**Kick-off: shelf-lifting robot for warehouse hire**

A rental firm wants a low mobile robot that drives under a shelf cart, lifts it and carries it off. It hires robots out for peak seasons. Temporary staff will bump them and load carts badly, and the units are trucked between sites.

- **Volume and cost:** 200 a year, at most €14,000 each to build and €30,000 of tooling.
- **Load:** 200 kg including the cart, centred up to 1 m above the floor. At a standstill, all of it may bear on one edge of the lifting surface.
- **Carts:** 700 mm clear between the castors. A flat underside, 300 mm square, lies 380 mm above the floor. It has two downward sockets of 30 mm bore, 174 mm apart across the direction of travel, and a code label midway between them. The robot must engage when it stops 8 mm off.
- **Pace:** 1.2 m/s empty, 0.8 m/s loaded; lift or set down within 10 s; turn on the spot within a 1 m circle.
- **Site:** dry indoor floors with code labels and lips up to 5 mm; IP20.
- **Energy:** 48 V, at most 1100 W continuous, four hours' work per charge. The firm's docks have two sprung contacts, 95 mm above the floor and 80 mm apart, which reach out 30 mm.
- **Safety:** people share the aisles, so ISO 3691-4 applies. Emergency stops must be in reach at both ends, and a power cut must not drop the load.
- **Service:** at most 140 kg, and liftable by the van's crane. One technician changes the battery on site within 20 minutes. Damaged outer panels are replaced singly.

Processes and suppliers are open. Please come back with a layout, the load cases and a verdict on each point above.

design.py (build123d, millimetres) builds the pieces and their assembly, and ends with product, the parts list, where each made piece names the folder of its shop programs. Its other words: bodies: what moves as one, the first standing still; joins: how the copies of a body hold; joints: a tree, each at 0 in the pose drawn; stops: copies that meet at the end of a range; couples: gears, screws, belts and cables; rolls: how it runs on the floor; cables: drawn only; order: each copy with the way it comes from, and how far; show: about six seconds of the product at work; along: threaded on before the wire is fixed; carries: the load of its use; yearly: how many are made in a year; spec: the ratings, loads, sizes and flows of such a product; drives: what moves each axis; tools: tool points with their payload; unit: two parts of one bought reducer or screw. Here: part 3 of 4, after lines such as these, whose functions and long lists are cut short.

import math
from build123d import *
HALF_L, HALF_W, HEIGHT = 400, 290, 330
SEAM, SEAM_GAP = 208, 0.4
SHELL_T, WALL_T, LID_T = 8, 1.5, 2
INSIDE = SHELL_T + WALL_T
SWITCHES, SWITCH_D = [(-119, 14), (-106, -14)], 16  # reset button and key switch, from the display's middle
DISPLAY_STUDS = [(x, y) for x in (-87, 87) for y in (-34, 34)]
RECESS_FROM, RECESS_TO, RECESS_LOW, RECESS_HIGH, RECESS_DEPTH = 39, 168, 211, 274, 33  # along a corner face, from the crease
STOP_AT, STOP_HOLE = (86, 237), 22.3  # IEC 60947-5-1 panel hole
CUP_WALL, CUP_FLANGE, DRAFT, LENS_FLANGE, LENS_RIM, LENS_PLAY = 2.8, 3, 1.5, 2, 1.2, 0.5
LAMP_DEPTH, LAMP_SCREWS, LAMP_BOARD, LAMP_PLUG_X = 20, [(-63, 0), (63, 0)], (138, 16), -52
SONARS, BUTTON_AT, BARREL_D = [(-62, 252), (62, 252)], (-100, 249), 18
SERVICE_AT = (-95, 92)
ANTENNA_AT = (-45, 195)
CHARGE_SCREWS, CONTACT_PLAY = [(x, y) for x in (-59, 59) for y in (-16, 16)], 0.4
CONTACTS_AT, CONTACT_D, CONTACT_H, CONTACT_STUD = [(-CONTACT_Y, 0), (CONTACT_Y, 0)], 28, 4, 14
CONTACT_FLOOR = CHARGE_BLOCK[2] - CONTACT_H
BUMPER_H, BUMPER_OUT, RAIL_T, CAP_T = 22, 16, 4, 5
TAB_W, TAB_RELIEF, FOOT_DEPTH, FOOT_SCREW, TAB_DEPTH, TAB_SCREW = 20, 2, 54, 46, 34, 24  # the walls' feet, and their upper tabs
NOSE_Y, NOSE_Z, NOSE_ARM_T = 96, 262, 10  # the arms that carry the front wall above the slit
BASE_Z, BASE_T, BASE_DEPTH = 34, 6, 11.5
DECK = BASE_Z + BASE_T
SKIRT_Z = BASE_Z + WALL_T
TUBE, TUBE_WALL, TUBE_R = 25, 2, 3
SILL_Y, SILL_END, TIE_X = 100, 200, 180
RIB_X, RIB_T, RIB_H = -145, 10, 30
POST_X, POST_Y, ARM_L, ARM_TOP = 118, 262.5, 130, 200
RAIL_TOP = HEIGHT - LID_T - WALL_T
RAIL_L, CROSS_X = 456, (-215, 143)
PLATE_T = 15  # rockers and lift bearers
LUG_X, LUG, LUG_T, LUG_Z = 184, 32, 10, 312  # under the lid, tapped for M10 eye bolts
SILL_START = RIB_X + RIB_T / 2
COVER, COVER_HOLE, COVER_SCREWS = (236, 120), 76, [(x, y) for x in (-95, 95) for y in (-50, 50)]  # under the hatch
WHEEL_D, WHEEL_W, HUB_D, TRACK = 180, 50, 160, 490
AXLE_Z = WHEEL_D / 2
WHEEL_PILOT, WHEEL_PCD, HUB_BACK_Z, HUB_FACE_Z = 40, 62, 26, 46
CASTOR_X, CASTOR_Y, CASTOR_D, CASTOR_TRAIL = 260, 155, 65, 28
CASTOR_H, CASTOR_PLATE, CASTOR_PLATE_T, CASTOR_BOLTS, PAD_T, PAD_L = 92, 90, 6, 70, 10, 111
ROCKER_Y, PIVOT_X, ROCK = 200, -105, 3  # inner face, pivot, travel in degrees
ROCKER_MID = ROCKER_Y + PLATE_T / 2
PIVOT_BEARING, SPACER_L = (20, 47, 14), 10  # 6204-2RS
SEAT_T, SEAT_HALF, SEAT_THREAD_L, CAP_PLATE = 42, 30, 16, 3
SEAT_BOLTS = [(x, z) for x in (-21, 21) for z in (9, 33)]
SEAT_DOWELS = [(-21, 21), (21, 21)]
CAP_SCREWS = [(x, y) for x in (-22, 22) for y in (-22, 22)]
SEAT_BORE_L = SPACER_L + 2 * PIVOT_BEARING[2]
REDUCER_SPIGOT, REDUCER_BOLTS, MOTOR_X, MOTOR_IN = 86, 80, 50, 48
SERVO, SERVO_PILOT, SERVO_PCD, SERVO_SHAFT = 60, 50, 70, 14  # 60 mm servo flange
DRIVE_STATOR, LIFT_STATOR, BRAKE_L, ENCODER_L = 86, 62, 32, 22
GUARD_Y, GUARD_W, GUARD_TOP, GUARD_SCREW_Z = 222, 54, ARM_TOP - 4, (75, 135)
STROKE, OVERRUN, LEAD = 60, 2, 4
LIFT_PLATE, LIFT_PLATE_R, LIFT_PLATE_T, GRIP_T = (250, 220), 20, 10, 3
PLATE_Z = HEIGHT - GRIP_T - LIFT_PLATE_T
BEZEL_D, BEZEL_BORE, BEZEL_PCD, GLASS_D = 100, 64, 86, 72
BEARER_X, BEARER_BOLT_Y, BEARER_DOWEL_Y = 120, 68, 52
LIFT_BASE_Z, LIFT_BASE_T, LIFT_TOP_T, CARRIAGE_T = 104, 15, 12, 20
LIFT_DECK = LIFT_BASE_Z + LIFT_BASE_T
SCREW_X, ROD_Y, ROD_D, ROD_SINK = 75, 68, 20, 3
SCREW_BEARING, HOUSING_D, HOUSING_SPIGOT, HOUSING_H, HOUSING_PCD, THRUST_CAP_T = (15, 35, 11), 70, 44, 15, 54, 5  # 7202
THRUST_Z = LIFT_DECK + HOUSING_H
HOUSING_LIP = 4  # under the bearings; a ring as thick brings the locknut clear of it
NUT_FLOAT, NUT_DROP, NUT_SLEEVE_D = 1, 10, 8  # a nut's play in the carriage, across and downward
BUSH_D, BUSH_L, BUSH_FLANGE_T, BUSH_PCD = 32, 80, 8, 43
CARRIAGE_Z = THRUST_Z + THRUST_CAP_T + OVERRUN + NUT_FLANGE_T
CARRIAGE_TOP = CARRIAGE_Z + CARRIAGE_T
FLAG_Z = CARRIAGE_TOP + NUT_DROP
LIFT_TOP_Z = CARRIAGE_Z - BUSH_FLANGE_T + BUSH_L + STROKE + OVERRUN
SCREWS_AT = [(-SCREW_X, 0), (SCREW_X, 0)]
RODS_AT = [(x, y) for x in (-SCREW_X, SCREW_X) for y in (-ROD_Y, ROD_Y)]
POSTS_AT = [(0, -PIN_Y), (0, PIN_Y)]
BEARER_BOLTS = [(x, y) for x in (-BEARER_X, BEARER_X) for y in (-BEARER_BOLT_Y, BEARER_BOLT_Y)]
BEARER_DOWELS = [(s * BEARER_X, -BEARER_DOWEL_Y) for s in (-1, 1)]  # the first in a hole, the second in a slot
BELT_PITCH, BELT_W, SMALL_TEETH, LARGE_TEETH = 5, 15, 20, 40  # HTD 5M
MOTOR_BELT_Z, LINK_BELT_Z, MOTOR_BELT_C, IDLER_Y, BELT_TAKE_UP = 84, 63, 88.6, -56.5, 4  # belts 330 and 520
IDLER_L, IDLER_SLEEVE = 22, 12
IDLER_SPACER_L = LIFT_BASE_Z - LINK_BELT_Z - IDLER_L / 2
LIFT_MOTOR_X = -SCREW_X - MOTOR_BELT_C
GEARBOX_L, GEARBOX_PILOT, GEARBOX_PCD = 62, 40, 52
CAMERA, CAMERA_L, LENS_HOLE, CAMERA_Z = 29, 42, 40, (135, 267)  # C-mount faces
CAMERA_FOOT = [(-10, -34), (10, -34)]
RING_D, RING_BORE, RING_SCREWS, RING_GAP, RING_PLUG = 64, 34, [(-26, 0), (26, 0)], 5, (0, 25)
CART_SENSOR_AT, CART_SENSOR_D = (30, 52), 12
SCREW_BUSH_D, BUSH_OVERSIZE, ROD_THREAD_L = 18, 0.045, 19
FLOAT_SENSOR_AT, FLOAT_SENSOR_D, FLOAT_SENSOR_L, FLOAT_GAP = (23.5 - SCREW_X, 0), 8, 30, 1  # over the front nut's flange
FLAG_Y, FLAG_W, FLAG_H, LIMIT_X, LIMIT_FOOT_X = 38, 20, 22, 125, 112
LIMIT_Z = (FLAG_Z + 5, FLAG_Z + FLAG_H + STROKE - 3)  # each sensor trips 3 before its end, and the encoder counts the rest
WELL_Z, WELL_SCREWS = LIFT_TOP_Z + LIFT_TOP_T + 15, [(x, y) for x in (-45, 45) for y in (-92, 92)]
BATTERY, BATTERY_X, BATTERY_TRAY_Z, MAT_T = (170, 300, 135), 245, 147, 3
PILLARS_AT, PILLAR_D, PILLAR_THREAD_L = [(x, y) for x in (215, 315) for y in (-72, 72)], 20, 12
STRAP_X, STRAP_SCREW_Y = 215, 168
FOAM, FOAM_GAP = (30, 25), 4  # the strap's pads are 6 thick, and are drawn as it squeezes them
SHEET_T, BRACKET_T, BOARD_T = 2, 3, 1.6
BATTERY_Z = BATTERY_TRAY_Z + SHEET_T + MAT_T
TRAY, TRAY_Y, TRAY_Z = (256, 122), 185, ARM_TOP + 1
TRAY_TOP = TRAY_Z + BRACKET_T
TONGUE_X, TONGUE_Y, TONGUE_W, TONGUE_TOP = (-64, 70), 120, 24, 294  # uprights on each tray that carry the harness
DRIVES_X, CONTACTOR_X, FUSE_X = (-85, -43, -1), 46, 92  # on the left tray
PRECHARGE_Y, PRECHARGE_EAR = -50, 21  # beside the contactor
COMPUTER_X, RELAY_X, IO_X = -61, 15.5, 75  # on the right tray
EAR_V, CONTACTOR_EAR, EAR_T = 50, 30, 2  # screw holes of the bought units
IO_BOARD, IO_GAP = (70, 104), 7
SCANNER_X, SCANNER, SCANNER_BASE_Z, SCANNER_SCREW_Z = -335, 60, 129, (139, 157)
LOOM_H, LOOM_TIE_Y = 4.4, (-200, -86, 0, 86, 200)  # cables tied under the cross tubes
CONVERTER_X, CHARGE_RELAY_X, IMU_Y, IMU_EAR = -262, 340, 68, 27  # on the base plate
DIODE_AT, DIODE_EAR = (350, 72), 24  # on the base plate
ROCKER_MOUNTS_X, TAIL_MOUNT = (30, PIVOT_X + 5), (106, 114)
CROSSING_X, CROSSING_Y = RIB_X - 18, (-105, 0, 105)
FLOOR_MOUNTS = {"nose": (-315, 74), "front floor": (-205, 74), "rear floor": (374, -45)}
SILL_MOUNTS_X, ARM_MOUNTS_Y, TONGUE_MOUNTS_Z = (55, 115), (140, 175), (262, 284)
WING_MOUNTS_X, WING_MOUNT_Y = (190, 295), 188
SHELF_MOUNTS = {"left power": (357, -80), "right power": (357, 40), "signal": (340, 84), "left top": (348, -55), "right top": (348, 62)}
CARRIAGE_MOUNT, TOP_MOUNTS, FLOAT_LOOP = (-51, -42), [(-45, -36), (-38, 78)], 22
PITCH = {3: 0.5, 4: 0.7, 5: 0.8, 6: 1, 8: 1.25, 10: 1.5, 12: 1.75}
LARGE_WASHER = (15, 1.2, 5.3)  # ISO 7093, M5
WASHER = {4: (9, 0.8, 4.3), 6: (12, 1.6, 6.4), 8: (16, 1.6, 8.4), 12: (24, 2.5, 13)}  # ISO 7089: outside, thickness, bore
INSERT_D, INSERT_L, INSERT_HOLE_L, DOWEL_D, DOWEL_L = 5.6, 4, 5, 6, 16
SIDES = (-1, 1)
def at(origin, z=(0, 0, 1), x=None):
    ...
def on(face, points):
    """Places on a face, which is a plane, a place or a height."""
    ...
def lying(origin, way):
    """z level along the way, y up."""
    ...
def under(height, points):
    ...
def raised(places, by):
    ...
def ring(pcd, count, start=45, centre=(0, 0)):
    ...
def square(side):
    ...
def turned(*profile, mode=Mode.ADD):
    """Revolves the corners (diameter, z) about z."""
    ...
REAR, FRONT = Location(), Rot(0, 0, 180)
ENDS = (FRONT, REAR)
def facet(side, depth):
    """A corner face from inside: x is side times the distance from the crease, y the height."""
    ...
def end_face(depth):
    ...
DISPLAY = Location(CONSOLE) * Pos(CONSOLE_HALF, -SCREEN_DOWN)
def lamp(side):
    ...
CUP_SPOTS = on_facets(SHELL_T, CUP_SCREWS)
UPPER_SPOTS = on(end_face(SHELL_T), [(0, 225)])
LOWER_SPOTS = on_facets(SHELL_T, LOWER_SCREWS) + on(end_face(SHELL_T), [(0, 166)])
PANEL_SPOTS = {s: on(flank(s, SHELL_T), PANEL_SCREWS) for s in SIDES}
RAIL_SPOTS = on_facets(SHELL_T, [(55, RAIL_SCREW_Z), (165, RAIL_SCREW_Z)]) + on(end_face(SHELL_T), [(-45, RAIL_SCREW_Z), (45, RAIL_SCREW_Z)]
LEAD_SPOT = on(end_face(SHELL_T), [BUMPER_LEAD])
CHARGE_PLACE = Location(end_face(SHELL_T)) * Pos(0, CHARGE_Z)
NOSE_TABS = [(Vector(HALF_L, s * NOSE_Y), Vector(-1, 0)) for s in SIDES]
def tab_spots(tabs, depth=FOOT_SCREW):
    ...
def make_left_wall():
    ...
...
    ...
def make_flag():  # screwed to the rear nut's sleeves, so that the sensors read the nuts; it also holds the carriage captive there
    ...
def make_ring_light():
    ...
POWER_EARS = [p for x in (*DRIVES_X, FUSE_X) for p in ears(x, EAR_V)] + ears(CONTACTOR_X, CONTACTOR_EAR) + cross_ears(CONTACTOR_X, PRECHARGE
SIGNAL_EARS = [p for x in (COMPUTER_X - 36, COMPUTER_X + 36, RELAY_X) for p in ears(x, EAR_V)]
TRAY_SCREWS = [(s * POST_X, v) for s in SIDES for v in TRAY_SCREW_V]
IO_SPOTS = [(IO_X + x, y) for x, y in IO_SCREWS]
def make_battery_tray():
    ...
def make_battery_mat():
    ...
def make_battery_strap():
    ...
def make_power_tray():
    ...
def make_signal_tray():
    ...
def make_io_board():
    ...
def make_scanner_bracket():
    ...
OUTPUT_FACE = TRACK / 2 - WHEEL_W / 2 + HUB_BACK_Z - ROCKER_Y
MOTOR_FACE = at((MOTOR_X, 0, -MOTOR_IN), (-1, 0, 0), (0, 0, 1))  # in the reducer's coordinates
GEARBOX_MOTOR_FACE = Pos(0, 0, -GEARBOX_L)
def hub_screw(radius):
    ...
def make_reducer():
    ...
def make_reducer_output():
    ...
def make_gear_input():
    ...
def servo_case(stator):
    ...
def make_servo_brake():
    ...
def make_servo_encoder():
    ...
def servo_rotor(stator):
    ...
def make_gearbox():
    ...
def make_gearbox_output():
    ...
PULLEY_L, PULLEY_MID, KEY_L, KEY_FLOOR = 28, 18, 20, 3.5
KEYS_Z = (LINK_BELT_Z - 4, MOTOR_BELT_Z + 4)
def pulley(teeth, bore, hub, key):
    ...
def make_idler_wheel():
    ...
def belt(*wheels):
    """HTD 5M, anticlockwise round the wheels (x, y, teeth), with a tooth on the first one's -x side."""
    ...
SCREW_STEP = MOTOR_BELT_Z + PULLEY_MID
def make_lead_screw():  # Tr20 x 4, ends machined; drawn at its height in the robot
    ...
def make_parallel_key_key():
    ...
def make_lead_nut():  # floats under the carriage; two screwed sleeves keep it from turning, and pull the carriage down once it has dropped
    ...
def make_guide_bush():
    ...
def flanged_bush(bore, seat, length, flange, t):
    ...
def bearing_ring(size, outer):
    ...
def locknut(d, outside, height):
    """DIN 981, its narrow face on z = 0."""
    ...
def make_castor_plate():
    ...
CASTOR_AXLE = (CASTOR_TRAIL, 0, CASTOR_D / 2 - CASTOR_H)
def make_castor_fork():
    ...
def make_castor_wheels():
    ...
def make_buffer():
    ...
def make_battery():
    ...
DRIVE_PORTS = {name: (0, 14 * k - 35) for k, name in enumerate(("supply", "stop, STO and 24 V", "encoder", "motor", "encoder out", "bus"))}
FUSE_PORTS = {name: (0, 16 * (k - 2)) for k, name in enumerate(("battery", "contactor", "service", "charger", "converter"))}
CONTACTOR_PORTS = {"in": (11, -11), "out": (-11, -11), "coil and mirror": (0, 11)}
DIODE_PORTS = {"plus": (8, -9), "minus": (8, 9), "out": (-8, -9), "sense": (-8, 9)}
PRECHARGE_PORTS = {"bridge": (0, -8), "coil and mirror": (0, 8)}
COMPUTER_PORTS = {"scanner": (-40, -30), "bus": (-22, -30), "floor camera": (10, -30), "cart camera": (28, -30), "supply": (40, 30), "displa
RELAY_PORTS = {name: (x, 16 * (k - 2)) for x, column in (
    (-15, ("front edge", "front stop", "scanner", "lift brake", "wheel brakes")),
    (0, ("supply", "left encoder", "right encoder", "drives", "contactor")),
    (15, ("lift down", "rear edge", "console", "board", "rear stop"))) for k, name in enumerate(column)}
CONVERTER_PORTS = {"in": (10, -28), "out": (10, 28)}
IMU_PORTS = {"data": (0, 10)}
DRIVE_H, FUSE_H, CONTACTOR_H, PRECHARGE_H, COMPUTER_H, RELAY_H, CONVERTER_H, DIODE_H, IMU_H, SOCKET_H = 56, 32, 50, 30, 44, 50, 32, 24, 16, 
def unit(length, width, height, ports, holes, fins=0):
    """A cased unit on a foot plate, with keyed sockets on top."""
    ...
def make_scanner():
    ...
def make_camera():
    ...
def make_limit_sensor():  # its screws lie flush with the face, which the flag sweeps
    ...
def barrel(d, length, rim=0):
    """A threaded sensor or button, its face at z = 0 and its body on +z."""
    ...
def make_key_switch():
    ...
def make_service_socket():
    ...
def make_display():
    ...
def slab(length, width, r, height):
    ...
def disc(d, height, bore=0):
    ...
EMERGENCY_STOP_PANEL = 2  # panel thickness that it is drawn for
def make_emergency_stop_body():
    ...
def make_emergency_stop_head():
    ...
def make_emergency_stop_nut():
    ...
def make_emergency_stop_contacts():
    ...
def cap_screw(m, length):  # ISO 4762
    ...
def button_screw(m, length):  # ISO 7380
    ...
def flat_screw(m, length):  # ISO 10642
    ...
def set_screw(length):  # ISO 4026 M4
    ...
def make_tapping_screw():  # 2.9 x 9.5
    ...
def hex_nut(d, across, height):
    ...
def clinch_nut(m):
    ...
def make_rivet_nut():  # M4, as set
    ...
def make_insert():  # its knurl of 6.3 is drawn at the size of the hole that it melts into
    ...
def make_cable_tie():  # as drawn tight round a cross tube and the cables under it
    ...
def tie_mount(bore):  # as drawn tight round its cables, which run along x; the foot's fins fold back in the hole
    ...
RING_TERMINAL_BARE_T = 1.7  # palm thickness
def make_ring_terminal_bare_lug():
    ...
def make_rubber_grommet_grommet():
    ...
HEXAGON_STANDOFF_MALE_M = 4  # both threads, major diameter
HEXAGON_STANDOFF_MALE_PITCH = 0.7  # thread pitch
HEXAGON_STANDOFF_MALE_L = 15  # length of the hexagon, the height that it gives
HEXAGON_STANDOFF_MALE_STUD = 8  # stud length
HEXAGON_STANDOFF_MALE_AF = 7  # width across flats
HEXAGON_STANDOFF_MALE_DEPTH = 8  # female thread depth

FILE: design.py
def make_hexagon_standoff_male_standoff():
    up, down = (Align.CENTER, Align.CENTER, Align.MIN), (Align.CENTER, Align.CENTER, Align.MAX)
    with BuildPart() as standoff:
        Cylinder(0.59 * HEXAGON_STANDOFF_MALE_AF, HEXAGON_STANDOFF_MALE_L, align=up)
        chamfer(standoff.edges().filter_by(GeomType.CIRCLE), 0.08 * HEXAGON_STANDOFF_MALE_AF)  # turned ends, which cut the hexagon's corners
        with BuildSketch():
            RegularPolygon(HEXAGON_STANDOFF_MALE_AF / 2, 6, major_radius=False, rotation=30)
        extrude(amount=HEXAGON_STANDOFF_MALE_L, mode=Mode.INTERSECT)
        with Locations((0, 0, HEXAGON_STANDOFF_MALE_L)):
            Cylinder(HEXAGON_STANDOFF_MALE_M / 2, HEXAGON_STANDOFF_MALE_DEPTH, align=down, mode=Mode.SUBTRACT)  # female thread, at its major diameter
        Cylinder(HEXAGON_STANDOFF_MALE_M / 2 - 0.65 * HEXAGON_STANDOFF_MALE_PITCH, 1.5 * HEXAGON_STANDOFF_MALE_PITCH, align=down)  # undercut
        with Locations((0, 0, -1.5 * HEXAGON_STANDOFF_MALE_PITCH)):
            Cylinder(HEXAGON_STANDOFF_MALE_M / 2, HEXAGON_STANDOFF_MALE_STUD - 1.5 * HEXAGON_STANDOFF_MALE_PITCH, align=down)  # stud
        chamfer(standoff.edges().group_by(Axis.Z)[0], 0.6 * HEXAGON_STANDOFF_MALE_PITCH)
    return standoff.part


def make_dowel():
    with BuildPart() as dowel:
        turned((0, 0), (4.8, 0), (DOWEL_D, 0.6), (DOWEL_D, DOWEL_L - 0.6), (4.8, DOWEL_L), (0, DOWEL_L))
    return dowel.part


# ======================================================================== Where each copy stands
FLIP = Rot(180, 0, 0)
REDUCERS = [at((0, s * ROCKER_Y, AXLE_Z), (0, s, 0), (1, 0, 0)) for s in SIDES]
MOTORS = [p * MOTOR_FACE for p in REDUCERS]
WHEELS = raised(REDUCERS, TRACK / 2 - WHEEL_W / 2 - ROCKER_Y)
CASTORS = on(CASTOR_H, CASTORS_AT)
GEARBOX = at((LIFT_MOTOR_X, 0, LIFT_DECK + BRACKET_T), (0, 0, -1), (0, -1, 0))
LIFT_MOTOR = GEARBOX * GEARBOX_MOTOR_FACE
LARGE_PULLEYS = on(LINK_BELT_Z - PULLEY_MID, SCREWS_AT) + under(SCREW_STEP, SCREWS_AT[:1])
SMALL_PULLEY = GEARBOX * Pos(0, 0, LIFT_DECK + BRACKET_T - SCREW_STEP)
IDLER = Pos(0, IDLER_Y, LINK_BELT_Z - IDLER_L / 2)
LEFT_TRAY, RIGHT_TRAY = (Pos(0, s * TRAY_Y, TRAY_TOP) for s in SIDES)
TRAY_EARS = on(LEFT_TRAY, POWER_EARS) + on(RIGHT_TRAY, SIGNAL_EARS)
RAIL_NUTS = raised(LID_SPOTS, RAIL_TOP - HEIGHT)
ARM_NUTS = [p for t in (LEFT_TRAY, RIGHT_TRAY) for p in on(t * Pos(0, 0, ARM_TOP - TRAY_TOP), TRAY_SCREWS)]
POST_NUTS = [at((x * (POST_X - TUBE / 2), s * POST_Y, z), (-x, 0, 0)) for s in SIDES for x in SIDES for z in GUARD_SCREW_Z]
STOPS = [e * Location(facet(1, RECESS_DEPTH)) * Pos(*STOP_AT) * FLIP for e in ENDS]
LAMPS = [e * Location(facet(s, 0)) * lamp(s) for e in ENDS for s in SIDES]
BARRELS = [FRONT * p for p in on(end_face(0), SONARS)] + on(end_face(0), [BUTTON_AT])
CONSOLE_SWITCHES, SERVICE = [p * FLIP for p in on(DISPLAY, SWITCHES)], on(end_face(SHELL_T), [SERVICE_AT])
RINGS = [at((0, 0, LIFT_BASE_Z - RING_GAP), (0, 0, -1), (-1, 0, 0)), Pos(0, 0, LIFT_TOP_Z + LIFT_TOP_T + RING_GAP)]
LIMITS = [lying((LIMIT_X, FLAG_Y, z), (-1, 0, 0)) for z in LIMIT_Z]
CONTACTS = on(CHARGE_PLACE, CONTACTS_AT)
LUGS = raised(CONTACTS, WASHER[6][1] + 3)  # between two thin nuts, so that no plastic lies in the clamp
PLATE_TOP = PLATE_Z + LIFT_PLATE_T


def both_ends(places):
    return [e * p for e in ENDS for p in places]


X, Y, Z = (1, 0, 0), (0, 1, 0), (0, 0, 1)
ABOVE, BELOW, HANDS = (0, 0, 1), (0, 0, -1), ("left", "right")

# Tie mounts: the piece that holds each, its place (z out of the face, x along the cables), and the bore of its loop.
MOUNTS = {}
for _k, (_hand, _s) in enumerate(zip(HANDS, SIDES)):
    MOUNTS[f"{_hand} tail"] = (f"Side rocker-{_k + 1}", at((TAIL_MOUNT[0], _s * ROCKER_Y, TAIL_MOUNT[1]), (0, -_s, 0), X), 9)
    for _name, _x in zip(("axle", "pivot"), ROCKER_MOUNTS_X):
        MOUNTS[f"{_hand} {_name}"] = (f"Side rocker-{_k + 1}", at((_x, _s * ROCKER_MID, AXLE_Z + ROCKER_HALF), ABOVE, X), 11)
    for _end, _x in zip(("front", "rear"), WING_MOUNTS_X):
        MOUNTS[f"{_hand} {_end} wing"] = ("Battery tray-1", at((_x, _s * WING_MOUNT_Y, BATTERY_TRAY_Z + SHEET_T), ABOVE, X), 13 if _s > 0 else 11)
for _name, _y in zip(("left", "middle", "right"), CROSSING_Y):
    MOUNTS[f"{_name} crossing"] = ("Base plate-1", at((CROSSING_X, _y, DECK), ABOVE, Y), 11)
for _name, _along, _bore in (("nose", X, 4), ("front floor", X, 11), ("rear floor", Y, 4)):
    MOUNTS[_name] = ("Base plate-1", at((*FLOOR_MOUNTS[_name], DECK), ABOVE, _along), _bore)
for _end, _x in zip(("front", "rear"), SILL_MOUNTS_X):
    MOUNTS[f"{_end} sill"] = ("Sill-2", at((_x, SILL_Y, DECK + TUBE), ABOVE, X), 9)
for _k, (_name, _bores) in enumerate({"left front": (11, 11), "left rear": (0, 11), "right front": (11, 9), "right rear": (9, 13)}.items()):
    for _where, _y, _bore in zip(("inner", "outer"), ARM_MOUNTS_Y, _bores):
        if _bore:
            MOUNTS[f"{_name} {_where} arm"] = (f"Tray arm-{_k + 1}", at((SIDES[_k % 2] * (POST_X + TUBE / 2), SIDES[_k // 2] * _y, ARM_TOP - TUBE / 2), (SIDES[_k % 2], 0, 0), Z), _bore)
for _k, (_name, _bores) in enumerate({"left front": (4, 11), "left rear": (9, 11), "right front": (13, 13), "right rear": (11, 11)}.items()):
    for _where, _z, _bore in zip(("lower", "upper"), TONGUE_MOUNTS_Z, _bores):
        MOUNTS[f"{_name} {_where} tongue"] = (("Power tray-1", "Signal tray-1")[_k // 2], at((TONGUE_X[_k % 2], SIDES[_k // 2] * TONGUE_Y, _z), (0, SIDES[_k // 2], 0), X), _bore)
for (_name, _spot), _bore in zip(SHELF_MOUNTS.items(), (11, 4, 9, 4, 9)):
    _z, _out = (BATTERY_TRAY_Z + SHEET_T, ABOVE) if _name.endswith("top") else (BATTERY_TRAY_Z, BELOW)
    MOUNTS[f"{_name} shelf"] = ("Battery tray-1", at((*_spot, _z), _out, Y), _bore)
MOUNTS["carriage"] = ("Carriage-1", at((*CARRIAGE_MOUNT, CARRIAGE_TOP), ABOVE, Y), 4)
for _hand, _spot, _bore in zip(HANDS, TOP_MOUNTS, (4, 9)):
    MOUNTS[f"{_hand} lift top"] = ("Lift top-1", at((*_spot, LIFT_TOP_Z), BELOW, Y), _bore)
MOUNT_PIECES = {"Single tie mount": 4, "Small tie mount": 9, "Medium tie mount": 11, "Large tie mount": 13}

SHELL_SPOTS = PANEL_SPOTS[-1] + PANEL_SPOTS[1] + both_ends(UPPER_SPOTS + LOWER_SPOTS)

PLACES = {
    # chassis
    "Base plate": on(BASE_Z, [(0, 0)]),
    "Rib": [lying((RIB_X, 0, DECK), (1, 0, 0))],
    "Sill": [lying((SILL_START, s * SILL_Y, DECK + TUBE / 2), (1, 0, 0)) for s in SIDES],
    "Tie": [lying((TIE_X, TUBE / 2 - SILL_Y, DECK + TUBE / 2), (0, 1, 0))],
    "Post": [Pos(x * POST_X, s * POST_Y, DECK) * Rot(0, 0, 90 * x) for s in SIDES for x in SIDES],

    "Tray arm": [lying((x * POST_X, s * (POST_Y - TUBE / 2), ARM_TOP - TUBE / 2), (0, -s, 0)) for s in SIDES for x in SIDES],
    "Top rail": [lying((-RAIL_L / 2, s * POST_Y, RAIL_TOP - TUBE / 2), (1, 0, 0)) for s in SIDES],
    "Cross tube": [lying((x, TUBE / 2 - POST_Y, RAIL_TOP - TUBE / 2), (0, 1, 0)) for x in CROSS_X],
    "Nose arm": [at((-NOSE_ROOT, s * NOSE_Y, NOSE_Z), (0, 1, 0), (-1, 0, 0)) for s in SIDES],
    "Lifting lug": [Pos(x * LUG_X, s * (POST_Y - TUBE / 2 - LUG / 2), LUG_Z) * Rot(0, 0, 180 * (s < 0)) for s in SIDES for x in SIDES],
    "Lift bearer": [lying((s * BEARER_X, 0, DECK), (1, 0, 0)) for s in SIDES],
    "Bearer screw": under(BASE_Z, BEARER_BOLTS),
    "Battery pillar": on(DECK, PILLARS_AT),
    "Rivet nut": RAIL_NUTS + ARM_NUTS + POST_NUTS,
    "Buffer": on(DECK, BUFFERS_AT),
    "Belt cover": on(BASE_Z - WALL_T, [(0, 0)]),
    "Cover screw": under(BASE_Z - WALL_T, COVER_SCREWS),
    "Seat dowel": on(BASE_Z, seat_spots(SEAT_DOWELS)),
    "Lift dowel": on(LIFT_BASE_Z - 9, BEARER_DOWELS),
    # rockers: left, right, end
    "Side rocker": [lying((0, s * ROCKER_MID, AXLE_Z), (0, -1, 0)) for s in SIDES],
    "End rocker": [lying((CASTOR_X, 0, AXLE_Z), (1, 0, 0))],
    "Castor pad": [p * Rot(0, 0, 180 * (y < 0)) for p, (_, y) in zip(CASTORS, CASTORS_AT)],
    "Pivot seat": SEATS,
    "Seat cap": SEATS,
    "Seat cap screw": [seat * p for seat in SEATS for p in under(-CAP_PLATE, CAP_SCREWS)],
    "Seat screw": under(BASE_Z, seat_spots(SEAT_BOLTS)),
    "Pivot pin": PIVOTS,
    "Pivot bearing": [seat * Pos(0, 0, z) for seat in SEATS for z in (0, PIVOT_BEARING[2] + SPACER_L)],
    "Inner spacer": [seat * Pos(0, 0, z) for seat in SEATS for z in (PIVOT_BEARING[2], SEAT_BORE_L)],
    "Outer spacer": raised(SEATS, PIVOT_BEARING[2]),
    "Pivot locknut": [seat * FLIP for seat in SEATS],
    "Castor plate": CASTORS,
    "Castor fork": CASTORS,
    "Castor wheels": [p * at(CASTOR_AXLE, (0, 1, 0)) for p in CASTORS],
    "Castor screw": [p * q for p in CASTORS for q in under(-CASTOR_PLATE_T, square(CASTOR_BOLTS))],
    # drives: left, right
    "Reducer": REDUCERS,
    "Reducer output": REDUCERS,
    "Reducer input": MOTORS,
    "Reducer screw": [p * q for p in REDUCERS for q in on(PLATE_T, square(REDUCER_BOLTS))],
    "Drive motor": MOTORS,
    "Drive rotor": MOTORS,
    "Drive brake": raised(MOTORS, -DRIVE_STATOR),
    "Drive encoder": raised(MOTORS, -DRIVE_STATOR - BRAKE_L),
    "Motor screw": [p * q for p in (*MOTORS, LIFT_MOTOR) for q in under(-8, ring(SERVO_PCD, 4))],
    "Hub screw": [p * hub_screw(SERVO_SHAFT / 2 + 5) for p in (*MOTORS, LIFT_MOTOR)],
    "Wheel hub": WHEELS,
    "Tyre": WHEELS,
    "Wheel washer": [p * q for p in WHEELS for q in on(HUB_FACE_Z, WHEEL_BOLTS)],
    "Wheel guard": [Pos(0, s * (GUARD_Y + GUARD_W / 2), 0) * Rot(0, 0, 180 * (s < 0)) for s in SIDES],
    "Guard screw": raised(POST_NUTS, 1 + WALL_T),
    # lift
    "Lift base": on(LIFT_BASE_Z, [(0, 0)]),
    "Lift base screw": on(LIFT_DECK, BEARER_BOLTS),
    "Guide rod": on(LIFT_DECK - ROD_SINK, RODS_AT),
    "Stop ring": under(LIFT_TOP_Z, RODS_AT),
    "Rod screw": under(LIFT_BASE_Z, RODS_AT) + on(LIFT_TOP_Z + LIFT_TOP_T, RODS_AT),
    "Lift top": on(LIFT_TOP_Z, [(0, 0)]),
    "Screw bush": under(LIFT_TOP_Z, SCREWS_AT),
    "Bearing housing": on(LIFT_DECK, SCREWS_AT),
    "Screw bearing": [Pos(x, y, THRUST_Z - k * SCREW_BEARING[2]) for x, y in SCREWS_AT for k in (2, 1)],
    "Thrust cap": on(THRUST_Z, SCREWS_AT),
    "Housing screw": on(THRUST_Z + THRUST_CAP_T, HOUSING_SCREWS),
    "Lead screw": on(0, SCREWS_AT),
    "Locknut ring": under(THRUST_Z - 2 * SCREW_BEARING[2], SCREWS_AT),
    "Screw locknut": under(THRUST_Z - 2 * SCREW_BEARING[2] - HOUSING_LIP, SCREWS_AT),
    "Key": [p * at((KEY_FLOOR, 0, 0), (1, 0, 0), (0, 0, 1)) for p in on(KEYS_Z[0], SCREWS_AT) + on(KEYS_Z[1], SCREWS_AT[:1])],
    "Large pulley": LARGE_PULLEYS,
    "Small pulley": [SMALL_PULLEY],
    "Set screw": [p * at((0, d / 2 + 6, 4), (0, 1, 0)) for p, d in zip([*LARGE_PULLEYS, SMALL_PULLEY], (12, 12, 12, SERVO_SHAFT))],
    "Idler wheel": [IDLER],
    "Idler sleeve": [IDLER],
    "Idler screw": [IDLER * FLIP],
    "Idler spacer": raised([IDLER], IDLER_L),
    "Tensioner washer": on(LIFT_DECK, [(0, IDLER_Y)]),
    "Link belt": on(LINK_BELT_Z, [(0, 0)]),
    "Motor belt": on(MOTOR_BELT_Z, [(0, 0)]),
    "Motor plate": on(LIFT_DECK, [(LIFT_MOTOR_X, 0)]),
    "Clamp washer": on(LIFT_DECK + BRACKET_T, CLAMP_SCREWS),
    "Gearbox": [GEARBOX],
    "Gearbox output": [GEARBOX],
    "Gearbox input": [LIFT_MOTOR],
    "Gearbox screw": under(LIFT_DECK, ring(GEARBOX_PCD, 4, centre=(LIFT_MOTOR_X, 0))),
    "Lift motor": [LIFT_MOTOR],
    "Lift rotor": [LIFT_MOTOR],
    "Lift brake": raised([LIFT_MOTOR], -LIFT_STATOR),
    "Lift encoder": raised([LIFT_MOTOR], -LIFT_STATOR - BRAKE_L),
    "Carriage": on(CARRIAGE_Z, [(0, 0)]),
    "Lead nut": on(CARRIAGE_Z, SCREWS_AT),
    "Nut sleeve": on(CARRIAGE_Z, NUT_SCREWS),
    "Nut washer": on(FLAG_Z, NUT_SCREWS[:2]),
    "Nut screw": on(FLAG_Z + LARGE_WASHER[1], NUT_SCREWS[:2]) + on(FLAG_Z + SHEET_T, NUT_SCREWS[2:]),
    "Float sensor": on(CARRIAGE_Z + FLOAT_GAP, [FLOAT_SENSOR_AT]),
    "Float sensor nut": [Pos(*FLOAT_SENSOR_AT, CARRIAGE_TOP) * Rot(0, 0, 30)],
    "Guide bush": on(CARRIAGE_Z, RODS_AT),
    "Bush screw": under(CARRIAGE_Z - BUSH_FLANGE_T + 5.1, BUSH_SCREWS),
    "Lift post": on(CARRIAGE_TOP, POSTS_AT),
    "Post washer": under(CARRIAGE_Z, POSTS_AT),
    "Flag": on(FLAG_Z, SCREWS_AT[1:]),
    "Lift plate": on(PLATE_Z, [(0, 0)]),
    "Grip pad": on(PLATE_TOP, [(0, 0)]),
    "Window bezel": on(PLATE_TOP, [(0, 0)]),
    "Window": on(PLATE_TOP - 3, [(0, 0)]),
    "Bezel screw": on(HEIGHT, ring(BEZEL_PCD, 4)),
    "Coupling pin": on(PLATE_TOP, POSTS_AT),
    "Camera bracket": on(LIFT_DECK, [(0, 0)]),
    "Camera": [at((0, 0, CAMERA_Z[0]), (0, 0, -1), (-1, 0, 0)), Pos(0, 0, CAMERA_Z[1])],
    "Camera screw": [at((x, -CAMERA / 2 - BRACKET_T, z), (0, -1, 0)) for x, z in CAMERA_SCREWS],
    "Ring light": RINGS,
    "Ring spacer": [p for r in RINGS for p in raised(on(r, RING_SCREWS), -RING_GAP)],
    "Ring screw": [p for r in RINGS for p in raised(on(r, RING_SCREWS), BOARD_T)],
    "Limit bracket": on(LIFT_DECK, [(0, FLAG_Y)]),
    "Bracket screw": on(LIFT_DECK + BRACKET_T, CAMERA_FOOT + LIMIT_FOOT),
    "Limit sensor": LIMITS,
    "Limit screw": [p * q for p in LIMITS for q in on(9, [(-9, 0), (9, 0)])],
    "Cart sensor": under(PLATE_Z - 5, [CART_SENSOR_AT]),
    "Cart sensor nut": on(LIFT_TOP_Z + LIFT_TOP_T, [CART_SENSOR_AT]),
    "Well standoff": on(LIFT_TOP_Z + LIFT_TOP_T, WELL_SCREWS),
    "Lift well": on(WELL_Z, [(0, 0)]),
    "Well screw": on(WELL_Z + WALL_T, WELL_SCREWS),
    # electrics
    "Battery tray": on(BATTERY_TRAY_Z, [(BATTERY_X, 0)]),
    "Battery tray screw": on(BATTERY_TRAY_Z + SHEET_T, PILLARS_AT),
    "Battery mat": on(BATTERY_TRAY_Z + SHEET_T, [(BATTERY_X, 0)]),
    "Battery": on(BATTERY_Z, [(BATTERY_X, 0)]),
    "Battery strap": on(BATTERY_TRAY_Z + SHEET_T, [(STRAP_X, 0)]),
    "Strap nut": under(BATTERY_TRAY_Z, ears(STRAP_X, STRAP_SCREW_Y)),
    "Strap foam": under(BATTERY_Z + BATTERY[2] + FOAM_GAP, ears(STRAP_X, BATTERY[1] / 2 - 5 - FOAM[1] / 2)),
    "Strap screw": on(BATTERY_TRAY_Z + SHEET_T + BRACKET_T, ears(STRAP_X, STRAP_SCREW_Y)),
    "Power tray": raised([LEFT_TRAY], -BRACKET_T),
    "Signal tray": raised([RIGHT_TRAY], -BRACKET_T),
    "Tray screw": raised(ARM_NUTS, 1 + BRACKET_T),
    "Tray nut": [p * FLIP for p in raised(TRAY_EARS, -BRACKET_T)],
    "Unit screw": raised(TRAY_EARS + on(DECK, DECK_EARS), EAR_T),
    "Servo drive": on(LEFT_TRAY, [(x, 0) for x in DRIVES_X]),
    "Contactor": on(LEFT_TRAY, [(CONTACTOR_X, 0)]) + on(DECK, [(CHARGE_RELAY_X, 0)]),
    "Charge diode": on(DECK, [DIODE_AT]),
    "Precharger": [LEFT_TRAY * Pos(CONTACTOR_X, PRECHARGE_Y) * Rot(0, 0, 90)],
    "Fuse block": on(LEFT_TRAY, [(FUSE_X, 0)]),
    "Computer": on(RIGHT_TRAY, [(COMPUTER_X, 0)]),
    "Safety relay": on(RIGHT_TRAY, [(RELAY_X, 0)]),
    "IO board": on(RIGHT_TRAY, [(IO_X, 0, IO_GAP)]),
    "Standoff": raised(on(RIGHT_TRAY, IO_SPOTS), -BRACKET_T),
    "Board screw": raised(on(RIGHT_TRAY, IO_SPOTS), IO_GAP + BOARD_T),
    "Converter": on(DECK, [(CONVERTER_X, 0)]),
    "Inertial sensor": [Pos(0, IMU_Y, DECK) * Rot(0, 0, -90)],
    "Scanner": on(SCANNER_BASE_Z, [(SCANNER_X, 0)]),
    "Scanner bracket": [Pos(SCANNER_X, 0, DECK) * e for e in ENDS],
    "Scanner screw": [at((SCANNER_X, s * (SCANNER / 2 + BRACKET_T), z), (0, s, 0)) for s in SIDES for z in SCANNER_SCREW_Z],
    "Scanner foot screw": on(DECK + BRACKET_T, SCANNER_FEET_AT),
    "Cable tie": [lying((x, y, RAIL_TOP - TUBE / 2), Y) for x in CROSS_X for y in LOOM_TIE_Y],
    **{name: [place for _, place, bore in MOUNTS.values() if bore == size] for name, size in MOUNT_PIECES.items()},
    # covers: left, right, front, rear
    "Left wall": [REAR], "Right wall": [REAR], "Front wall": [FRONT], "Front upper wall": [FRONT], "Rear wall": [REAR],
    "Left panel": [REAR], "Right panel": [REAR], "Front upper shell": [FRONT], "Front lower shell": [FRONT], "Rear shell": [REAR],
    "Wall screw": on(DECK + WALL_T, WALL_SCREWS_AT) + on(NOSE_Z + WALL_T, half_turn(tab_spots(NOSE_TABS, TAB_SCREW))),
    "Shell insert": SHELL_SPOTS,
    "Shell screw": raised(SHELL_SPOTS, WALL_T),
    "Cup insert": both_ends(CUP_SPOTS),
    "Cup washer": raised(both_ends(CUP_SPOTS), WALL_T + CUP_FLANGE),
    "Stop cup": both_ends([Location(facet(1, 0))]),
    "Plain cup": both_ends([Location(facet(-1, 0))]),
    "Lens": [p * FLIP for p in raised(LAMPS, INSIDE)],
    "Lamp board": [p * FLIP for p in raised(LAMPS, LAMP_DEPTH + BOARD_T)],
    "Lamp screw": [p * q for p in LAMPS for q in on(LAMP_DEPTH + BOARD_T, LAMP_SCREWS)],
    "Stop button": STOPS, "Stop head": STOPS, "Stop contacts": STOPS,
    "Stop nut": raised(STOPS, EMERGENCY_STOP_PANEL - CUP_FLANGE),
    "Ultrasonic sensor": BARRELS[:2],
    "Power button": BARRELS[2:],
    "Panel nut": raised(BARRELS, INSIDE),
    "Reset button": CONSOLE_SWITCHES[:1],
    "Key switch": CONSOLE_SWITCHES[1:],
    "Service socket": SERVICE,
    "Switch nut": raised(CONSOLE_SWITCHES, LID_T) + raised(SERVICE, WALL_T),
    "Antenna": on(end_face(SHELL_T), [ANTENNA_AT]),
    "Charging block": [CHARGE_PLACE],
    "Block screw": raised(on(CHARGE_PLACE, CHARGE_SCREWS), WALL_T),
    "Charging contact": [p * FLIP for p in raised(CONTACTS, -CONTACT_FLOOR)],
    "Contact washer": CONTACTS,
    "Contact nut": raised(CONTACTS, WASHER[6][1]) + raised(LUGS, RING_TERMINAL_BARE_T),
    "Contact lug": [p * Rot(0, 0, 90) for p in LUGS],
    "Bumper rail": list(ENDS), "Switch edge": list(ENDS),
    "Rail washer": raised(both_ends(RAIL_SPOTS), WALL_T),
    "Grommet": raised(both_ends(LEAD_SPOT), WALL_T),
    "Bumper cap": both_ends([at((SEAM + CAP_T / 2, s * (HALF_W - SHELL_T), SKIRT_Z + BUMPER_H / 2), (1, 0, 0), (0, s, 0)) for s in SIDES]),
    "Lid": [REAR],
    "Lid screw": LID_SPOTS,
    "Lid tab screw": LID_TAB_SPOTS,
    "Lid nut": [p * FLIP for p in raised(LID_TAB_SPOTS, -LID_T - WALL_T)],
    "Display": [DISPLAY],
    "Display stud": [p * FLIP for p in on(DISPLAY, DISPLAY_STUDS)],
    "Display nut": [p * FLIP for p in raised(on(DISPLAY, DISPLAY_STUDS), -LID_T - 2)],
}
for _name, _m in (("Wheel", 8), ("Tensioner", 8), ("Clamp", 6), ("Post", 12), ("Cup", 4), ("Rail", 4)):
    PLACES[_name + " screw"] = raised(PLACES[_name + " washer"], WASHER[_m][1])
for _pair in ("Pivot bearing", "Screw bearing"):
    PLACES[_pair + " inner"] = PLACES[_pair + " outer"] = PLACES.pop(_pair)


def placed(name, piece):
    return [place * piece for place in PLACES[name]]


if __name__ == "__main__":
    assembly = Compound(children=[
        *placed("Base plate", make_base_plate()),  # Base plate
        *placed("Rib", make_rib()),  # Rib
        *placed("Sill", make_sill()),  # Sill
        *placed("Tie", make_tie()),  # Tie
        *placed("Post", make_post()),  # Post
        *placed("Tray arm", make_tray_arm()),  # Tray arm
        *placed("Top rail", make_top_rail()),  # Top rail
        *placed("Cross tube", make_cross_tube()),  # Cross tube
        *placed("Nose arm", make_nose_arm()),  # Nose arm
        *placed("Lifting lug", make_lifting_lug()),  # Lifting lug
        *placed("Lift bearer", make_lift_bearer()),  # Lift bearer
        *placed("Bearer screw", button_screw(8, 20)),  # Bearer screw
        *placed("Battery pillar", make_battery_pillar()),  # Battery pillar
        *placed("Rivet nut", make_rivet_nut()),  # Rivet nut
        *placed("Buffer", make_buffer()),  # Buffer
        *placed("Belt cover", make_belt_cover()),  # Belt cover
        *placed("Cover screw", button_screw(4, 8)),  # Cover screw
        *placed("Seat dowel", make_dowel()),  # Seat dowel
        *placed("Lift dowel", make_dowel()),  # Lift dowel
        *placed("Side rocker", make_side_rocker()),  # Side rocker
        *placed("End rocker", make_end_rocker()),  # End rocker
        *placed("Castor pad", make_castor_pad()),  # Castor pad
        *placed("Pivot seat", make_pivot_seat()),  # Pivot seat
        *placed("Seat cap", make_seat_cap()),  # Seat cap
        *placed("Seat cap screw", cap_screw(4, 10)),  # Seat cap screw
        *placed("Seat screw", button_screw(8, 20)),  # Seat screw
        *placed("Pivot pin", make_pivot_pin()),  # Pivot pin
        *placed("Pivot bearing inner", bearing_ring(PIVOT_BEARING, outer=False)),  # Pivot bearing inner
        *placed("Pivot bearing outer", bearing_ring(PIVOT_BEARING, outer=True)),  # Pivot bearing outer
        *placed("Inner spacer", make_inner_spacer()),  # Inner spacer
        *placed("Outer spacer", make_outer_spacer()),  # Outer spacer
        *placed("Pivot locknut", locknut(20, 32, 6)),  # Pivot locknut
        *placed("Castor plate", make_castor_plate()),  # Castor plate
        *placed("Castor fork", make_castor_fork()),  # Castor fork
        *placed("Castor wheels", make_castor_wheels()),  # Castor wheels
        *placed("Castor screw", cap_screw(8, 16)),  # Castor screw
        *placed("Reducer", make_reducer()),  # Reducer
        *placed("Reducer output", make_reducer_output()),  # Reducer output
        *placed("Reducer input", make_gear_input()),  # Reducer input
        *placed("Reducer screw", cap_screw(8, 25)),  # Reducer screw
        *placed("Drive motor", servo_case(DRIVE_STATOR)),  # Drive motor
        *placed("Drive rotor", servo_rotor(DRIVE_STATOR)),  # Drive rotor
        *placed("Drive brake", make_servo_brake()),  # Drive brake
        *placed("Drive encoder", make_servo_encoder()),  # Drive encoder
        *placed("Motor screw", cap_screw(5, 16)),  # Motor screw
        *placed("Hub screw", set_screw(5)),  # Hub screw
        *placed("Wheel hub", make_wheel_hub()),  # Wheel hub
        *placed("Tyre", make_tyre()),  # Tyre
        *placed("Wheel washer", disc(*WASHER[8])),  # Wheel washer
        *placed("Wheel screw", cap_screw(8, 35)),  # Wheel screw
        *placed("Wheel guard", make_wheel_guard()),  # Wheel guard
        *placed("Guard screw", button_screw(4, 12)),  # Guard screw
        *placed("Lift base", make_lift_base()),  # Lift base
        *placed("Lift base screw", cap_screw(8, 25)),  # Lift base screw
        *placed("Guide rod", make_guide_rod()),  # Guide rod
        *placed("Stop ring", disc(BUSH_D, OVERRUN, ROD_D - 0.5)),  # Stop ring
        *placed("Rod screw", cap_screw(8, 25)),  # Rod screw
        *placed("Lift top", make_lift_top()),  # Lift top
        *placed("Screw bush", flanged_bush(12, SCREW_BUSH_D, 12, 24, 3)),  # Screw bush
        *placed("Bearing housing", make_bearing_housing()),  # Bearing housing
        *placed("Screw bearing inner", bearing_ring(SCREW_BEARING, outer=False)),  # Screw bearing inner
        *placed("Screw bearing outer", bearing_ring(SCREW_BEARING, outer=True)),  # Screw bearing outer
        *placed("Thrust cap", make_thrust_cap()),  # Thrust cap
        *placed("Housing screw", flat_screw(5, 30)),  # Housing screw
        *placed("Lead screw", make_lead_screw()),  # Lead screw
        *placed("Locknut ring", disc(21, HOUSING_LIP, SCREW_BEARING[0] + 0.1)),  # Locknut ring
        *placed("Screw locknut", locknut(15, 25, 5)),  # Screw locknut
        *placed("Key", make_parallel_key_key()),  # Key
        *placed("Large pulley", pulley(LARGE_TEETH, 12, 40, 4)),  # Large pulley
        *placed("Small pulley", pulley(SMALL_TEETH, SERVO_SHAFT, 26, 5)),  # Small pulley
        *placed("Set screw", set_screw(6)),  # Set screw
        *placed("Idler wheel", make_idler_wheel()),  # Idler wheel
        *placed("Idler sleeve", disc(IDLER_SLEEVE, IDLER_L, 8.1)),  # Idler sleeve
        *placed("Idler screw", cap_screw(8, 35)),  # Idler screw
        *placed("Idler spacer", hex_nut(8, 19, IDLER_SPACER_L)),  # Idler spacer
        *placed("Tensioner washer", disc(*WASHER[8])),  # Tensioner washer
        *placed("Tensioner screw", cap_screw(8, 30)),  # Tensioner screw
        *placed("Link belt", belt((-SCREW_X, 0, LARGE_TEETH), (0, IDLER_Y, SMALL_TEETH), (SCREW_X, 0, LARGE_TEETH))),  # Link belt
        *placed("Motor belt", belt((LIFT_MOTOR_X, 0, SMALL_TEETH), (-SCREW_X, 0, LARGE_TEETH))),  # Motor belt
        *placed("Motor plate", make_motor_plate()),  # Motor plate
        *placed("Clamp washer", disc(*WASHER[6])),  # Clamp washer
        *placed("Clamp screw", cap_screw(6, 16)),  # Clamp screw
        *placed("Gearbox", make_gearbox()),  # Gearbox
        *placed("Gearbox output", make_gearbox_output()),  # Gearbox output
        *placed("Gearbox input", make_gear_input()),  # Gearbox input
        *placed("Gearbox screw", cap_screw(5, 12)),  # Gearbox screw
        *placed("Lift motor", servo_case(LIFT_STATOR)),  # Lift motor
        *placed("Lift rotor", servo_rotor(LIFT_STATOR)),  # Lift rotor
        *placed("Lift brake", make_servo_brake()),  # Lift brake
        *placed("Lift encoder", make_servo_encoder()),  # Lift encoder
        *placed("Carriage", make_carriage()),  # Carriage
        *placed("Lead nut", make_lead_nut()),  # Lead nut
        *placed("Nut sleeve", disc(NUT_SLEEVE_D, CARRIAGE_T + NUT_DROP, 5.3)),  # Nut sleeve
        *placed("Nut washer", disc(*LARGE_WASHER)),  # Nut washer
        *placed("Nut screw", cap_screw(5, 40)),  # Nut screw
        *placed("Float sensor", barrel(FLOAT_SENSOR_D, FLOAT_SENSOR_L)),  # Float sensor
        *placed("Float sensor nut", hex_nut(FLOAT_SENSOR_D, 11, 3)),  # Float sensor nut
        *placed("Guide bush", make_guide_bush()),  # Guide bush
        *placed("Bush screw", cap_screw(5, 16)),  # Bush screw
        *placed("Lift post", make_lift_post()),  # Lift post
        *placed("Post washer", disc(*WASHER[12])),  # Post washer
        *placed("Post screw", cap_screw(12, 35)),  # Post screw
        *placed("Flag", make_flag()),  # Flag
        *placed("Lift plate", make_lift_plate()),  # Lift plate
        *placed("Grip pad", make_grip_pad()),  # Grip pad
        *placed("Window bezel", make_window_bezel()),  # Window bezel
        *placed("Window", disc(GLASS_D, 3)),  # Window
        *placed("Bezel screw", flat_screw(3, 8)),  # Bezel screw
        *placed("Coupling pin", make_coupling_pin()),  # Coupling pin
        *placed("Camera bracket", make_camera_bracket()),  # Camera bracket
        *placed("Camera", make_camera()),  # Camera
        *placed("Camera screw", button_screw(3, 6)),  # Camera screw
        *placed("Ring light", make_ring_light()),  # Ring light
        *placed("Ring spacer", disc(6, RING_GAP, 3.2)),  # Ring spacer
        *placed("Ring screw", button_screw(3, 12)),  # Ring screw
        *placed("Limit bracket", make_limit_bracket()),  # Limit bracket
        *placed("Bracket screw", button_screw(4, 10)),  # Bracket screw
        *placed("Limit sensor", make_limit_sensor()),  # Limit sensor
        *placed("Limit screw", flat_screw(3, 12)),  # Limit screw
        *placed("Cart sensor", barrel(CART_SENSOR_D, 50)),  # Cart sensor
        *placed("Cart sensor nut", hex_nut(12, 15, 2.5)),  # Cart sensor nut
        *placed("Well standoff", make_hexagon_standoff_male_standoff()),  # Well standoff
        *placed("Lift well", make_lift_well()),  # Lift well
        *placed("Well screw", button_screw(4, 6)),  # Well screw
        *placed("Battery tray", make_battery_tray()),  # Battery tray
        *placed("Battery tray screw", button_screw(5, 10)),  # Battery tray screw
        *placed("Battery mat", make_battery_mat()),  # Battery mat
        *placed("Battery", make_battery()),  # Battery
        *placed("Battery strap", make_battery_strap()),  # Battery strap
        *placed("Strap foam", slab(*FOAM, 2, FOAM_GAP + 0.2)),  # Strap foam

        *placed("Strap nut", clinch_nut(5)),  # Strap nut
        *placed("Strap screw", button_screw(5, 8)),  # Strap screw
        *placed("Power tray", make_power_tray()),  # Power tray
        *placed("Signal tray", make_signal_tray()),  # Signal tray
        *placed("Tray screw", button_screw(4, 14)),  # Tray screw
        *placed("Tray nut", clinch_nut(4)),  # Tray nut
        *placed("Unit screw", button_screw(4, 8)),  # Unit screw
        *placed("Servo drive", unit(34, 86, DRIVE_H, DRIVE_PORTS.values(), ears(0, EAR_V), 6)),  # Servo drive
        *placed("Contactor", unit(44, 44, CONTACTOR_H, CONTACTOR_PORTS.values(), ears(0, CONTACTOR_EAR))),  # Contactor
        *placed("Charge diode", unit(32, 36, DIODE_H, DIODE_PORTS.values(), ears(0, DIODE_EAR))),  # Charge diode
        *placed("Precharger", unit(22, 32, PRECHARGE_H, PRECHARGE_PORTS.values(), ears(0, PRECHARGE_EAR))),  # Precharger
        *placed("Fuse block", unit(30, 86, FUSE_H, FUSE_PORTS.values(), ears(0, EAR_V))),  # Fuse block
        *placed("Computer", unit(104, 86, COMPUTER_H, COMPUTER_PORTS.values(), ears(-36, EAR_V) + ears(36, EAR_V), 5)),  # Computer
        *placed("Safety relay", unit(45, 86, RELAY_H, RELAY_PORTS.values(), ears(0, EAR_V))),  # Safety relay
        *placed("IO board", make_io_board()),  # IO board
        *placed("Standoff", disc(4.2, BRACKET_T + IO_GAP, 3)),  # Standoff
        *placed("Board screw", button_screw(3, 6)),  # Board screw
        *placed("Converter", unit(64, 86, CONVERTER_H, CONVERTER_PORTS.values(), ears(0, EAR_V), 3)),  # Converter
        *placed("Inertial sensor", unit(26, 40, IMU_H, IMU_PORTS.values(), ears(0, IMU_EAR))),  # Inertial sensor
        *placed("Scanner", make_scanner()),  # Scanner
        *placed("Scanner bracket", make_scanner_bracket()),  # Scanner bracket
        *placed("Scanner screw", button_screw(4, 8)),  # Scanner screw
        *placed("Scanner foot screw", button_screw(5, 8)),  # Scanner foot screw
        *placed("Cable tie", make_cable_tie()),  # Cable tie
        *placed("Single tie mount", tie_mount(MOUNT_PIECES["Single tie mount"])),  # Single tie mount
        *placed("Small tie mount", tie_mount(MOUNT_PIECES["Small tie mount"])),  # Small tie mount
        *placed("Medium tie mount", tie_mount(MOUNT_PIECES["Medium tie mount"])),  # Medium tie mount
        *placed("Large tie mount", tie_mount(MOUNT_PIECES["Large tie mount"])),  # Large tie mount
        *placed("Left wall", make_left_wall()),  # Left wall
        *placed("Right wall", make_right_wall()),  # Right wall
        *placed("Front wall", make_front_wall()),  # Front wall
        *placed("Front upper wall", make_front_upper_wall()),  # Front upper wall
        *placed("Rear wall", make_rear_wall()),  # Rear wall
        *placed("Left panel", make_left_panel()),  # Left panel
        *placed("Right panel", make_right_panel()),  # Right panel
        *placed("Front upper shell", make_front_upper_shell()),  # Front upper shell
        *placed("Front lower shell", make_front_lower_shell()),  # Front lower shell
        *placed("Rear shell", make_rear_shell()),  # Rear shell
        *placed("Wall screw", button_screw(5, 8)),  # Wall screw
        *placed("Shell insert", make_insert()),  # Shell insert
        *placed("Shell screw", button_screw(4, 6)),  # Shell screw
        *placed("Cup insert", make_insert()),  # Cup insert
        *placed("Cup washer", disc(*WASHER[4])),  # Cup washer
        *placed("Cup screw", button_screw(4, 10)),  # Cup screw
        *placed("Stop cup", make_stop_cup()),  # Stop cup
        *placed("Plain cup", make_plain_cup()),  # Plain cup
        *placed("Lens", make_lens()),  # Lens
        *placed("Lamp board", make_lamp_board()),  # Lamp board
        *placed("Lamp screw", make_tapping_screw()),  # Lamp screw
        *placed("Stop button", make_emergency_stop_body()),  # Stop button
        *placed("Stop head", make_emergency_stop_head()),  # Stop head
        *placed("Stop contacts", make_emergency_stop_contacts()),  # Stop contacts
        *placed("Stop nut", make_emergency_stop_nut()),  # Stop nut
        *placed("Ultrasonic sensor", barrel(BARREL_D, 40, 22)),  # Ultrasonic sensor
        *placed("Power button", barrel(BARREL_D, 32, 22)),  # Power button
        *placed("Panel nut", hex_nut(BARREL_D, 24, 4)),  # Panel nut
        *placed("Reset button", barrel(SWITCH_D, 20, 19)),  # Reset button
        *placed("Key switch", make_key_switch()),  # Key switch
        *placed("Service socket", make_service_socket()),  # Service socket
        *placed("Switch nut", hex_nut(SWITCH_D, 19, 3)),  # Switch nut
        *placed("Antenna", slab(70, 30, 3, 4)),  # Antenna
        *placed("Charging block", make_charging_block()),  # Charging block
        *placed("Block screw", button_screw(3, 8)),  # Block screw
        *placed("Charging contact", make_charging_contact()),  # Charging contact
        *placed("Contact washer", disc(*WASHER[6])),  # Contact washer
        *placed("Contact lug", make_ring_terminal_bare_lug()),  # Contact lug
        *placed("Contact nut", hex_nut(6, 10, 3)),  # Contact nut
        *placed("Bumper rail", make_bumper_rail()),  # Bumper rail
        *placed("Switch edge", make_switch_edge()),  # Switch edge
        *placed("Grommet", make_rubber_grommet_grommet()),  # Grommet
        *placed("Rail washer", disc(*WASHER[4])),  # Rail washer
        *placed("Rail screw", button_screw(4, 12)),  # Rail screw
        *placed("Bumper cap", make_bumper_cap()),  # Bumper cap
        *placed("Lid", make_lid()),  # Lid
        *placed("Lid screw", button_screw(4, 14)),  # Lid screw
        *placed("Lid tab screw", button_screw(4, 8)),  # Lid tab screw
        *placed("Lid nut", clinch_nut(4)),  # Lid nut
        *placed("Display", make_display()),  # Display
        *placed("Display stud", disc(3, 8)),  # Display stud
        *placed("Display nut", hex_nut(3, 5.5, 2.4)),  # Display nut
    ])


# ======================================================================== Pieces
BLACK, RED, FRAME = "#26282c paint", "#c4161f paint", "dark grey paint"
S235, DC01, AL, AL_SHEET = "mild steel S235", "steel DC01", "aluminium 6061-T6", "aluminium 5052-H32"


def thread(male, d, pitch, start, end):
    return {"male": male, "d": d, "pitch": pitch, "from": [round(v, 2) for v in start], "to": [round(v, 2) for v in end]}


def axial(male, d, pitch, start, end):
    return [thread(male, d, pitch, (0, 0, start), (0, 0, end))]


def tapped(places, m, depth):
    return [thread(False, m, PITCH[m], p.position, (p * Pos(0, 0, -depth)).position) for p in places]


def bought(name, finish, material, grams, threads=None, **more):
    return {"bought": name, "finish": finish, "material": material, "grams": grams, **({"threads": threads} if threads else {}), **more}


MADE = [
    (S235, FRAME, ["Base plate", "Rib", "Sill", "Tie", "Post", "Tray arm", "Top rail", "Cross tube", "Nose arm", "Lifting lug", "Battery pillar", "Side rocker", "End rocker", "Castor pad"]),
    (S235, "blackened steel", ["Pivot seat", "Inner spacer", "Outer spacer"]),
    (S235, "zinc steel", ["Lift bearer", "Motor plate", "Seat cap", "Thrust cap", "Camera bracket", "Limit bracket", "Scanner bracket", "Battery strap"]),
    ("structural steel S355", "zinc steel", ["Lift plate"]),
    (S235, BLACK, ["Bumper rail"]),
    ("steel C45", "blackened steel", ["Pivot pin", "Bearing housing"]),
    ("steel C45", "zinc steel", ["Lift post"]),
    ("hardened shaft steel", "bright steel", ["Guide rod"]),
    ("alloy steel 42CrMo4", "nickel", ["Coupling pin"]),
    ("stainless steel 304", "stainless steel", ["Window bezel"]),
    (DC01, BLACK, ["Lift well", "Left wall", "Right wall", "Front wall", "Front upper wall", "Rear wall"]),
    (DC01, "zinc steel", ["Belt cover", "Wheel guard", "Flag", "Battery tray"]),
    (AL, "aluminium", ["Wheel hub", "Lift base", "Carriage", "Lift top"]),
    (AL_SHEET, "aluminium", ["Power tray", "Signal tray"]),
    (AL_SHEET, BLACK, ["Lid"]),
    ("ABS", RED, ["Left panel", "Right panel", "Front upper shell", "Front lower shell", "Rear shell"]),
    ("ABS", "black plastic", ["Stop cup", "Plain cup"]),
    ("acrylic", "white plastic", ["Lens"]),
    ("acetal (POM)", "black plastic", ["Charging block"]),
    ("copper", "nickel", ["Charging contact"]),
    ("rubber NR", "black rubber", ["Tyre"]),
    ("rubber NBR", "#26282c rubber", ["Grip pad", "Battery mat"]),
    ("rubber NBR", "#d0d2d4 rubber", ["Bumper cap"]),
    ("FR4", "green plastic", ["IO board"]),
    ("FR4", "white plastic", ["Lamp board", "Ring light"]),
]
# Screws in metal, the coupling pins and the locknuts go in with medium threadlocker, and the dowels with retaining compound; none is used near acrylic or ABS.
STANDARD = {
    "ISO4762 M4x10": ["Seat cap screw"], "ISO4762 M5x12": ["Gearbox screw"], "ISO4762 M5x16": ["Motor screw", "Bush screw"], "ISO4762 M5x40": ["Nut screw"], "ISO4762 M6x16": ["Clamp screw"],
    "ISO4762 M8x16": ["Castor screw"], "ISO4762 M8x25": ["Reducer screw", "Lift base screw", "Rod screw"], "ISO4762 M8x30": ["Tensioner screw"], "ISO4762 M8x35": ["Wheel screw", "Idler screw"],
    "ISO4762 M12x35": ["Post screw"], "ISO7380 M3x6": ["Camera screw", "Board screw"], "ISO7380 M3x8": ["Block screw"], "ISO7380 M3x12": ["Ring screw"],
    "ISO7380 M4x6": ["Shell screw", "Well screw"], "ISO7380 M4x8": ["Cover screw", "Unit screw", "Scanner screw", "Lid tab screw"], "ISO7380 M4x10": ["Bracket screw", "Cup screw"],
    "ISO7380 M4x12": ["Guard screw", "Rail screw"], "ISO7380 M4x14": ["Tray screw", "Lid screw"], "ISO7380 M5x8": ["Strap screw", "Scanner foot screw", "Wall screw"],
    "ISO7380 M5x10": ["Battery tray screw"], "ISO7380 M8x20": ["Seat screw", "Bearer screw"], "ISO10642 M3x8": ["Bezel screw"], "ISO10642 M3x12": ["Limit screw"], "ISO10642 M5x30": ["Housing screw"],
    "ISO4026 M4x5": ["Hub screw"], "ISO4026 M4x6": ["Set screw"], "TAPPING 2.9x9.5": ["Lamp screw"], "ISO2338 6x16": ["Seat dowel", "Lift dowel"],
    "ISO4032 M3": ["Display nut"], "ISO4035 M6": ["Contact nut"], "ISO7089 M4": ["Cup washer", "Rail washer"], "ISO7089 M6": ["Contact washer", "Clamp washer"],
    "ISO7089 M8": ["Wheel washer", "Tensioner washer"], "ISO7089 M12": ["Post washer"],
    "CLINCH M4": ["Tray nut", "Lid nut"], "CLINCH M5": ["Strap nut"], "STANDOFF M3x10": ["Standoff"], "STUD M3x8": ["Display stud"],
    "BEARING 6204": ["Pivot bearing inner", "Pivot bearing outer"],
}
DRIVE_SERVO = "brushless servo motor 48 V 400 W, 1.27 Nm, 3000 rpm, with 24 V spring brake of 0.5 Nm and sine-cosine safety encoder, PL d"
LIFT_SERVO = "brushless servo motor 48 V 200 W, 0.64 Nm, 3000 rpm, with 24 V spring brake and 2500-line encoder"
REDUCER = "right-angle bevel-planetary reducer 20:1, flange output on paired bearings with lip seal"
GEARBOX_NAME = "planetary gearbox 60, 12:1"
LEAD_SET = "lead screw Tr20 x 4 with flanged bronze nut, ends machined"
IDLER_NAME = "toothed idler pulley HTD 5M, 20 teeth, 15 mm belt, on two ball bearings, bore 8"
CASTOR = "twin-wheel swivel castor 65, polyurethane, plate 90 x 90, holes 70 x 70, 150 kg"
THRUST = "angular-contact ball bearing 7202, 15 x 35 x 11"
STOP = "emergency stop button 22 mm, 40 mm head, twist release, 2 NC"


def motor_threads(face):
    return tapped(on(face * FLIP, ring(SERVO_PCD, 4)), 5, 12)


pieces = {name: {"folder": name.lower().replace(" ", "_"), "material": material, "finish": finish} for material, finish, names in MADE for name in names}
pieces |= {name: {"bought": size} for size, names in STANDARD.items() for name in names}
pieces |= {
    "Rivet nut": bought("blind rivet nut M4, flat head, sheet 0.5-3, steel", "zinc steel", "zinc steel", 1.4, axial(False, 4, 0.7, -5.5, -10)),
    "Buffer": bought("rubber stop buffer 20 x 15, stud M6 x 6", "black rubber", "rubber", 9, axial(True, 6, 1, 0, -BASE_T)),
    "Pivot locknut": bought("locknut DIN 981 KM4, M20 x 1", "bright steel", "steel", 19, axial(False, 20, 1, 0, 6)),
    "Screw locknut": bought("locknut DIN 981 KM2, M15 x 1", "bright steel", "steel", 10, axial(False, 15, 1, 0, 5)),
    "Castor plate": bought(CASTOR, "zinc steel", "steel", 570),
    "Castor fork": bought(CASTOR, "blackened steel", "steel", 290),
    "Castor wheels": bought(CASTOR, "black plastic", "polyurethane on nylon", 110),
    "Reducer": bought(REDUCER, "aluminium", "aluminium", 1900, tapped(on(0, square(REDUCER_BOLTS)), 8, 12) + motor_threads(MOTOR_FACE)),
    "Reducer output": bought(REDUCER, "bright steel", "steel", 2100, tapped(on(OUTPUT_FACE, WHEEL_BOLTS), 8, 18)),
    "Reducer input": bought(REDUCER, "bright steel", "steel", 80, tapped([hub_screw(13)], 4, 6)),
    "Drive motor": bought(DRIVE_SERVO, "black paint", "aluminium", 950),
    "Drive rotor": bought(DRIVE_SERVO, "bright steel", "steel", 480),
    "Drive brake": bought(DRIVE_SERVO, "blackened steel", "steel", 420),
    "Drive encoder": bought(DRIVE_SERVO, "black plastic", "pa6", 60),
    "Lift motor": bought(LIFT_SERVO, "black paint", "aluminium", 650),
    "Lift rotor": bought(LIFT_SERVO, "bright steel", "steel", 330),
    "Lift brake": bought(LIFT_SERVO, "blackened steel", "steel", 420),
    "Lift encoder": bought(LIFT_SERVO, "black plastic", "pa6", 60),
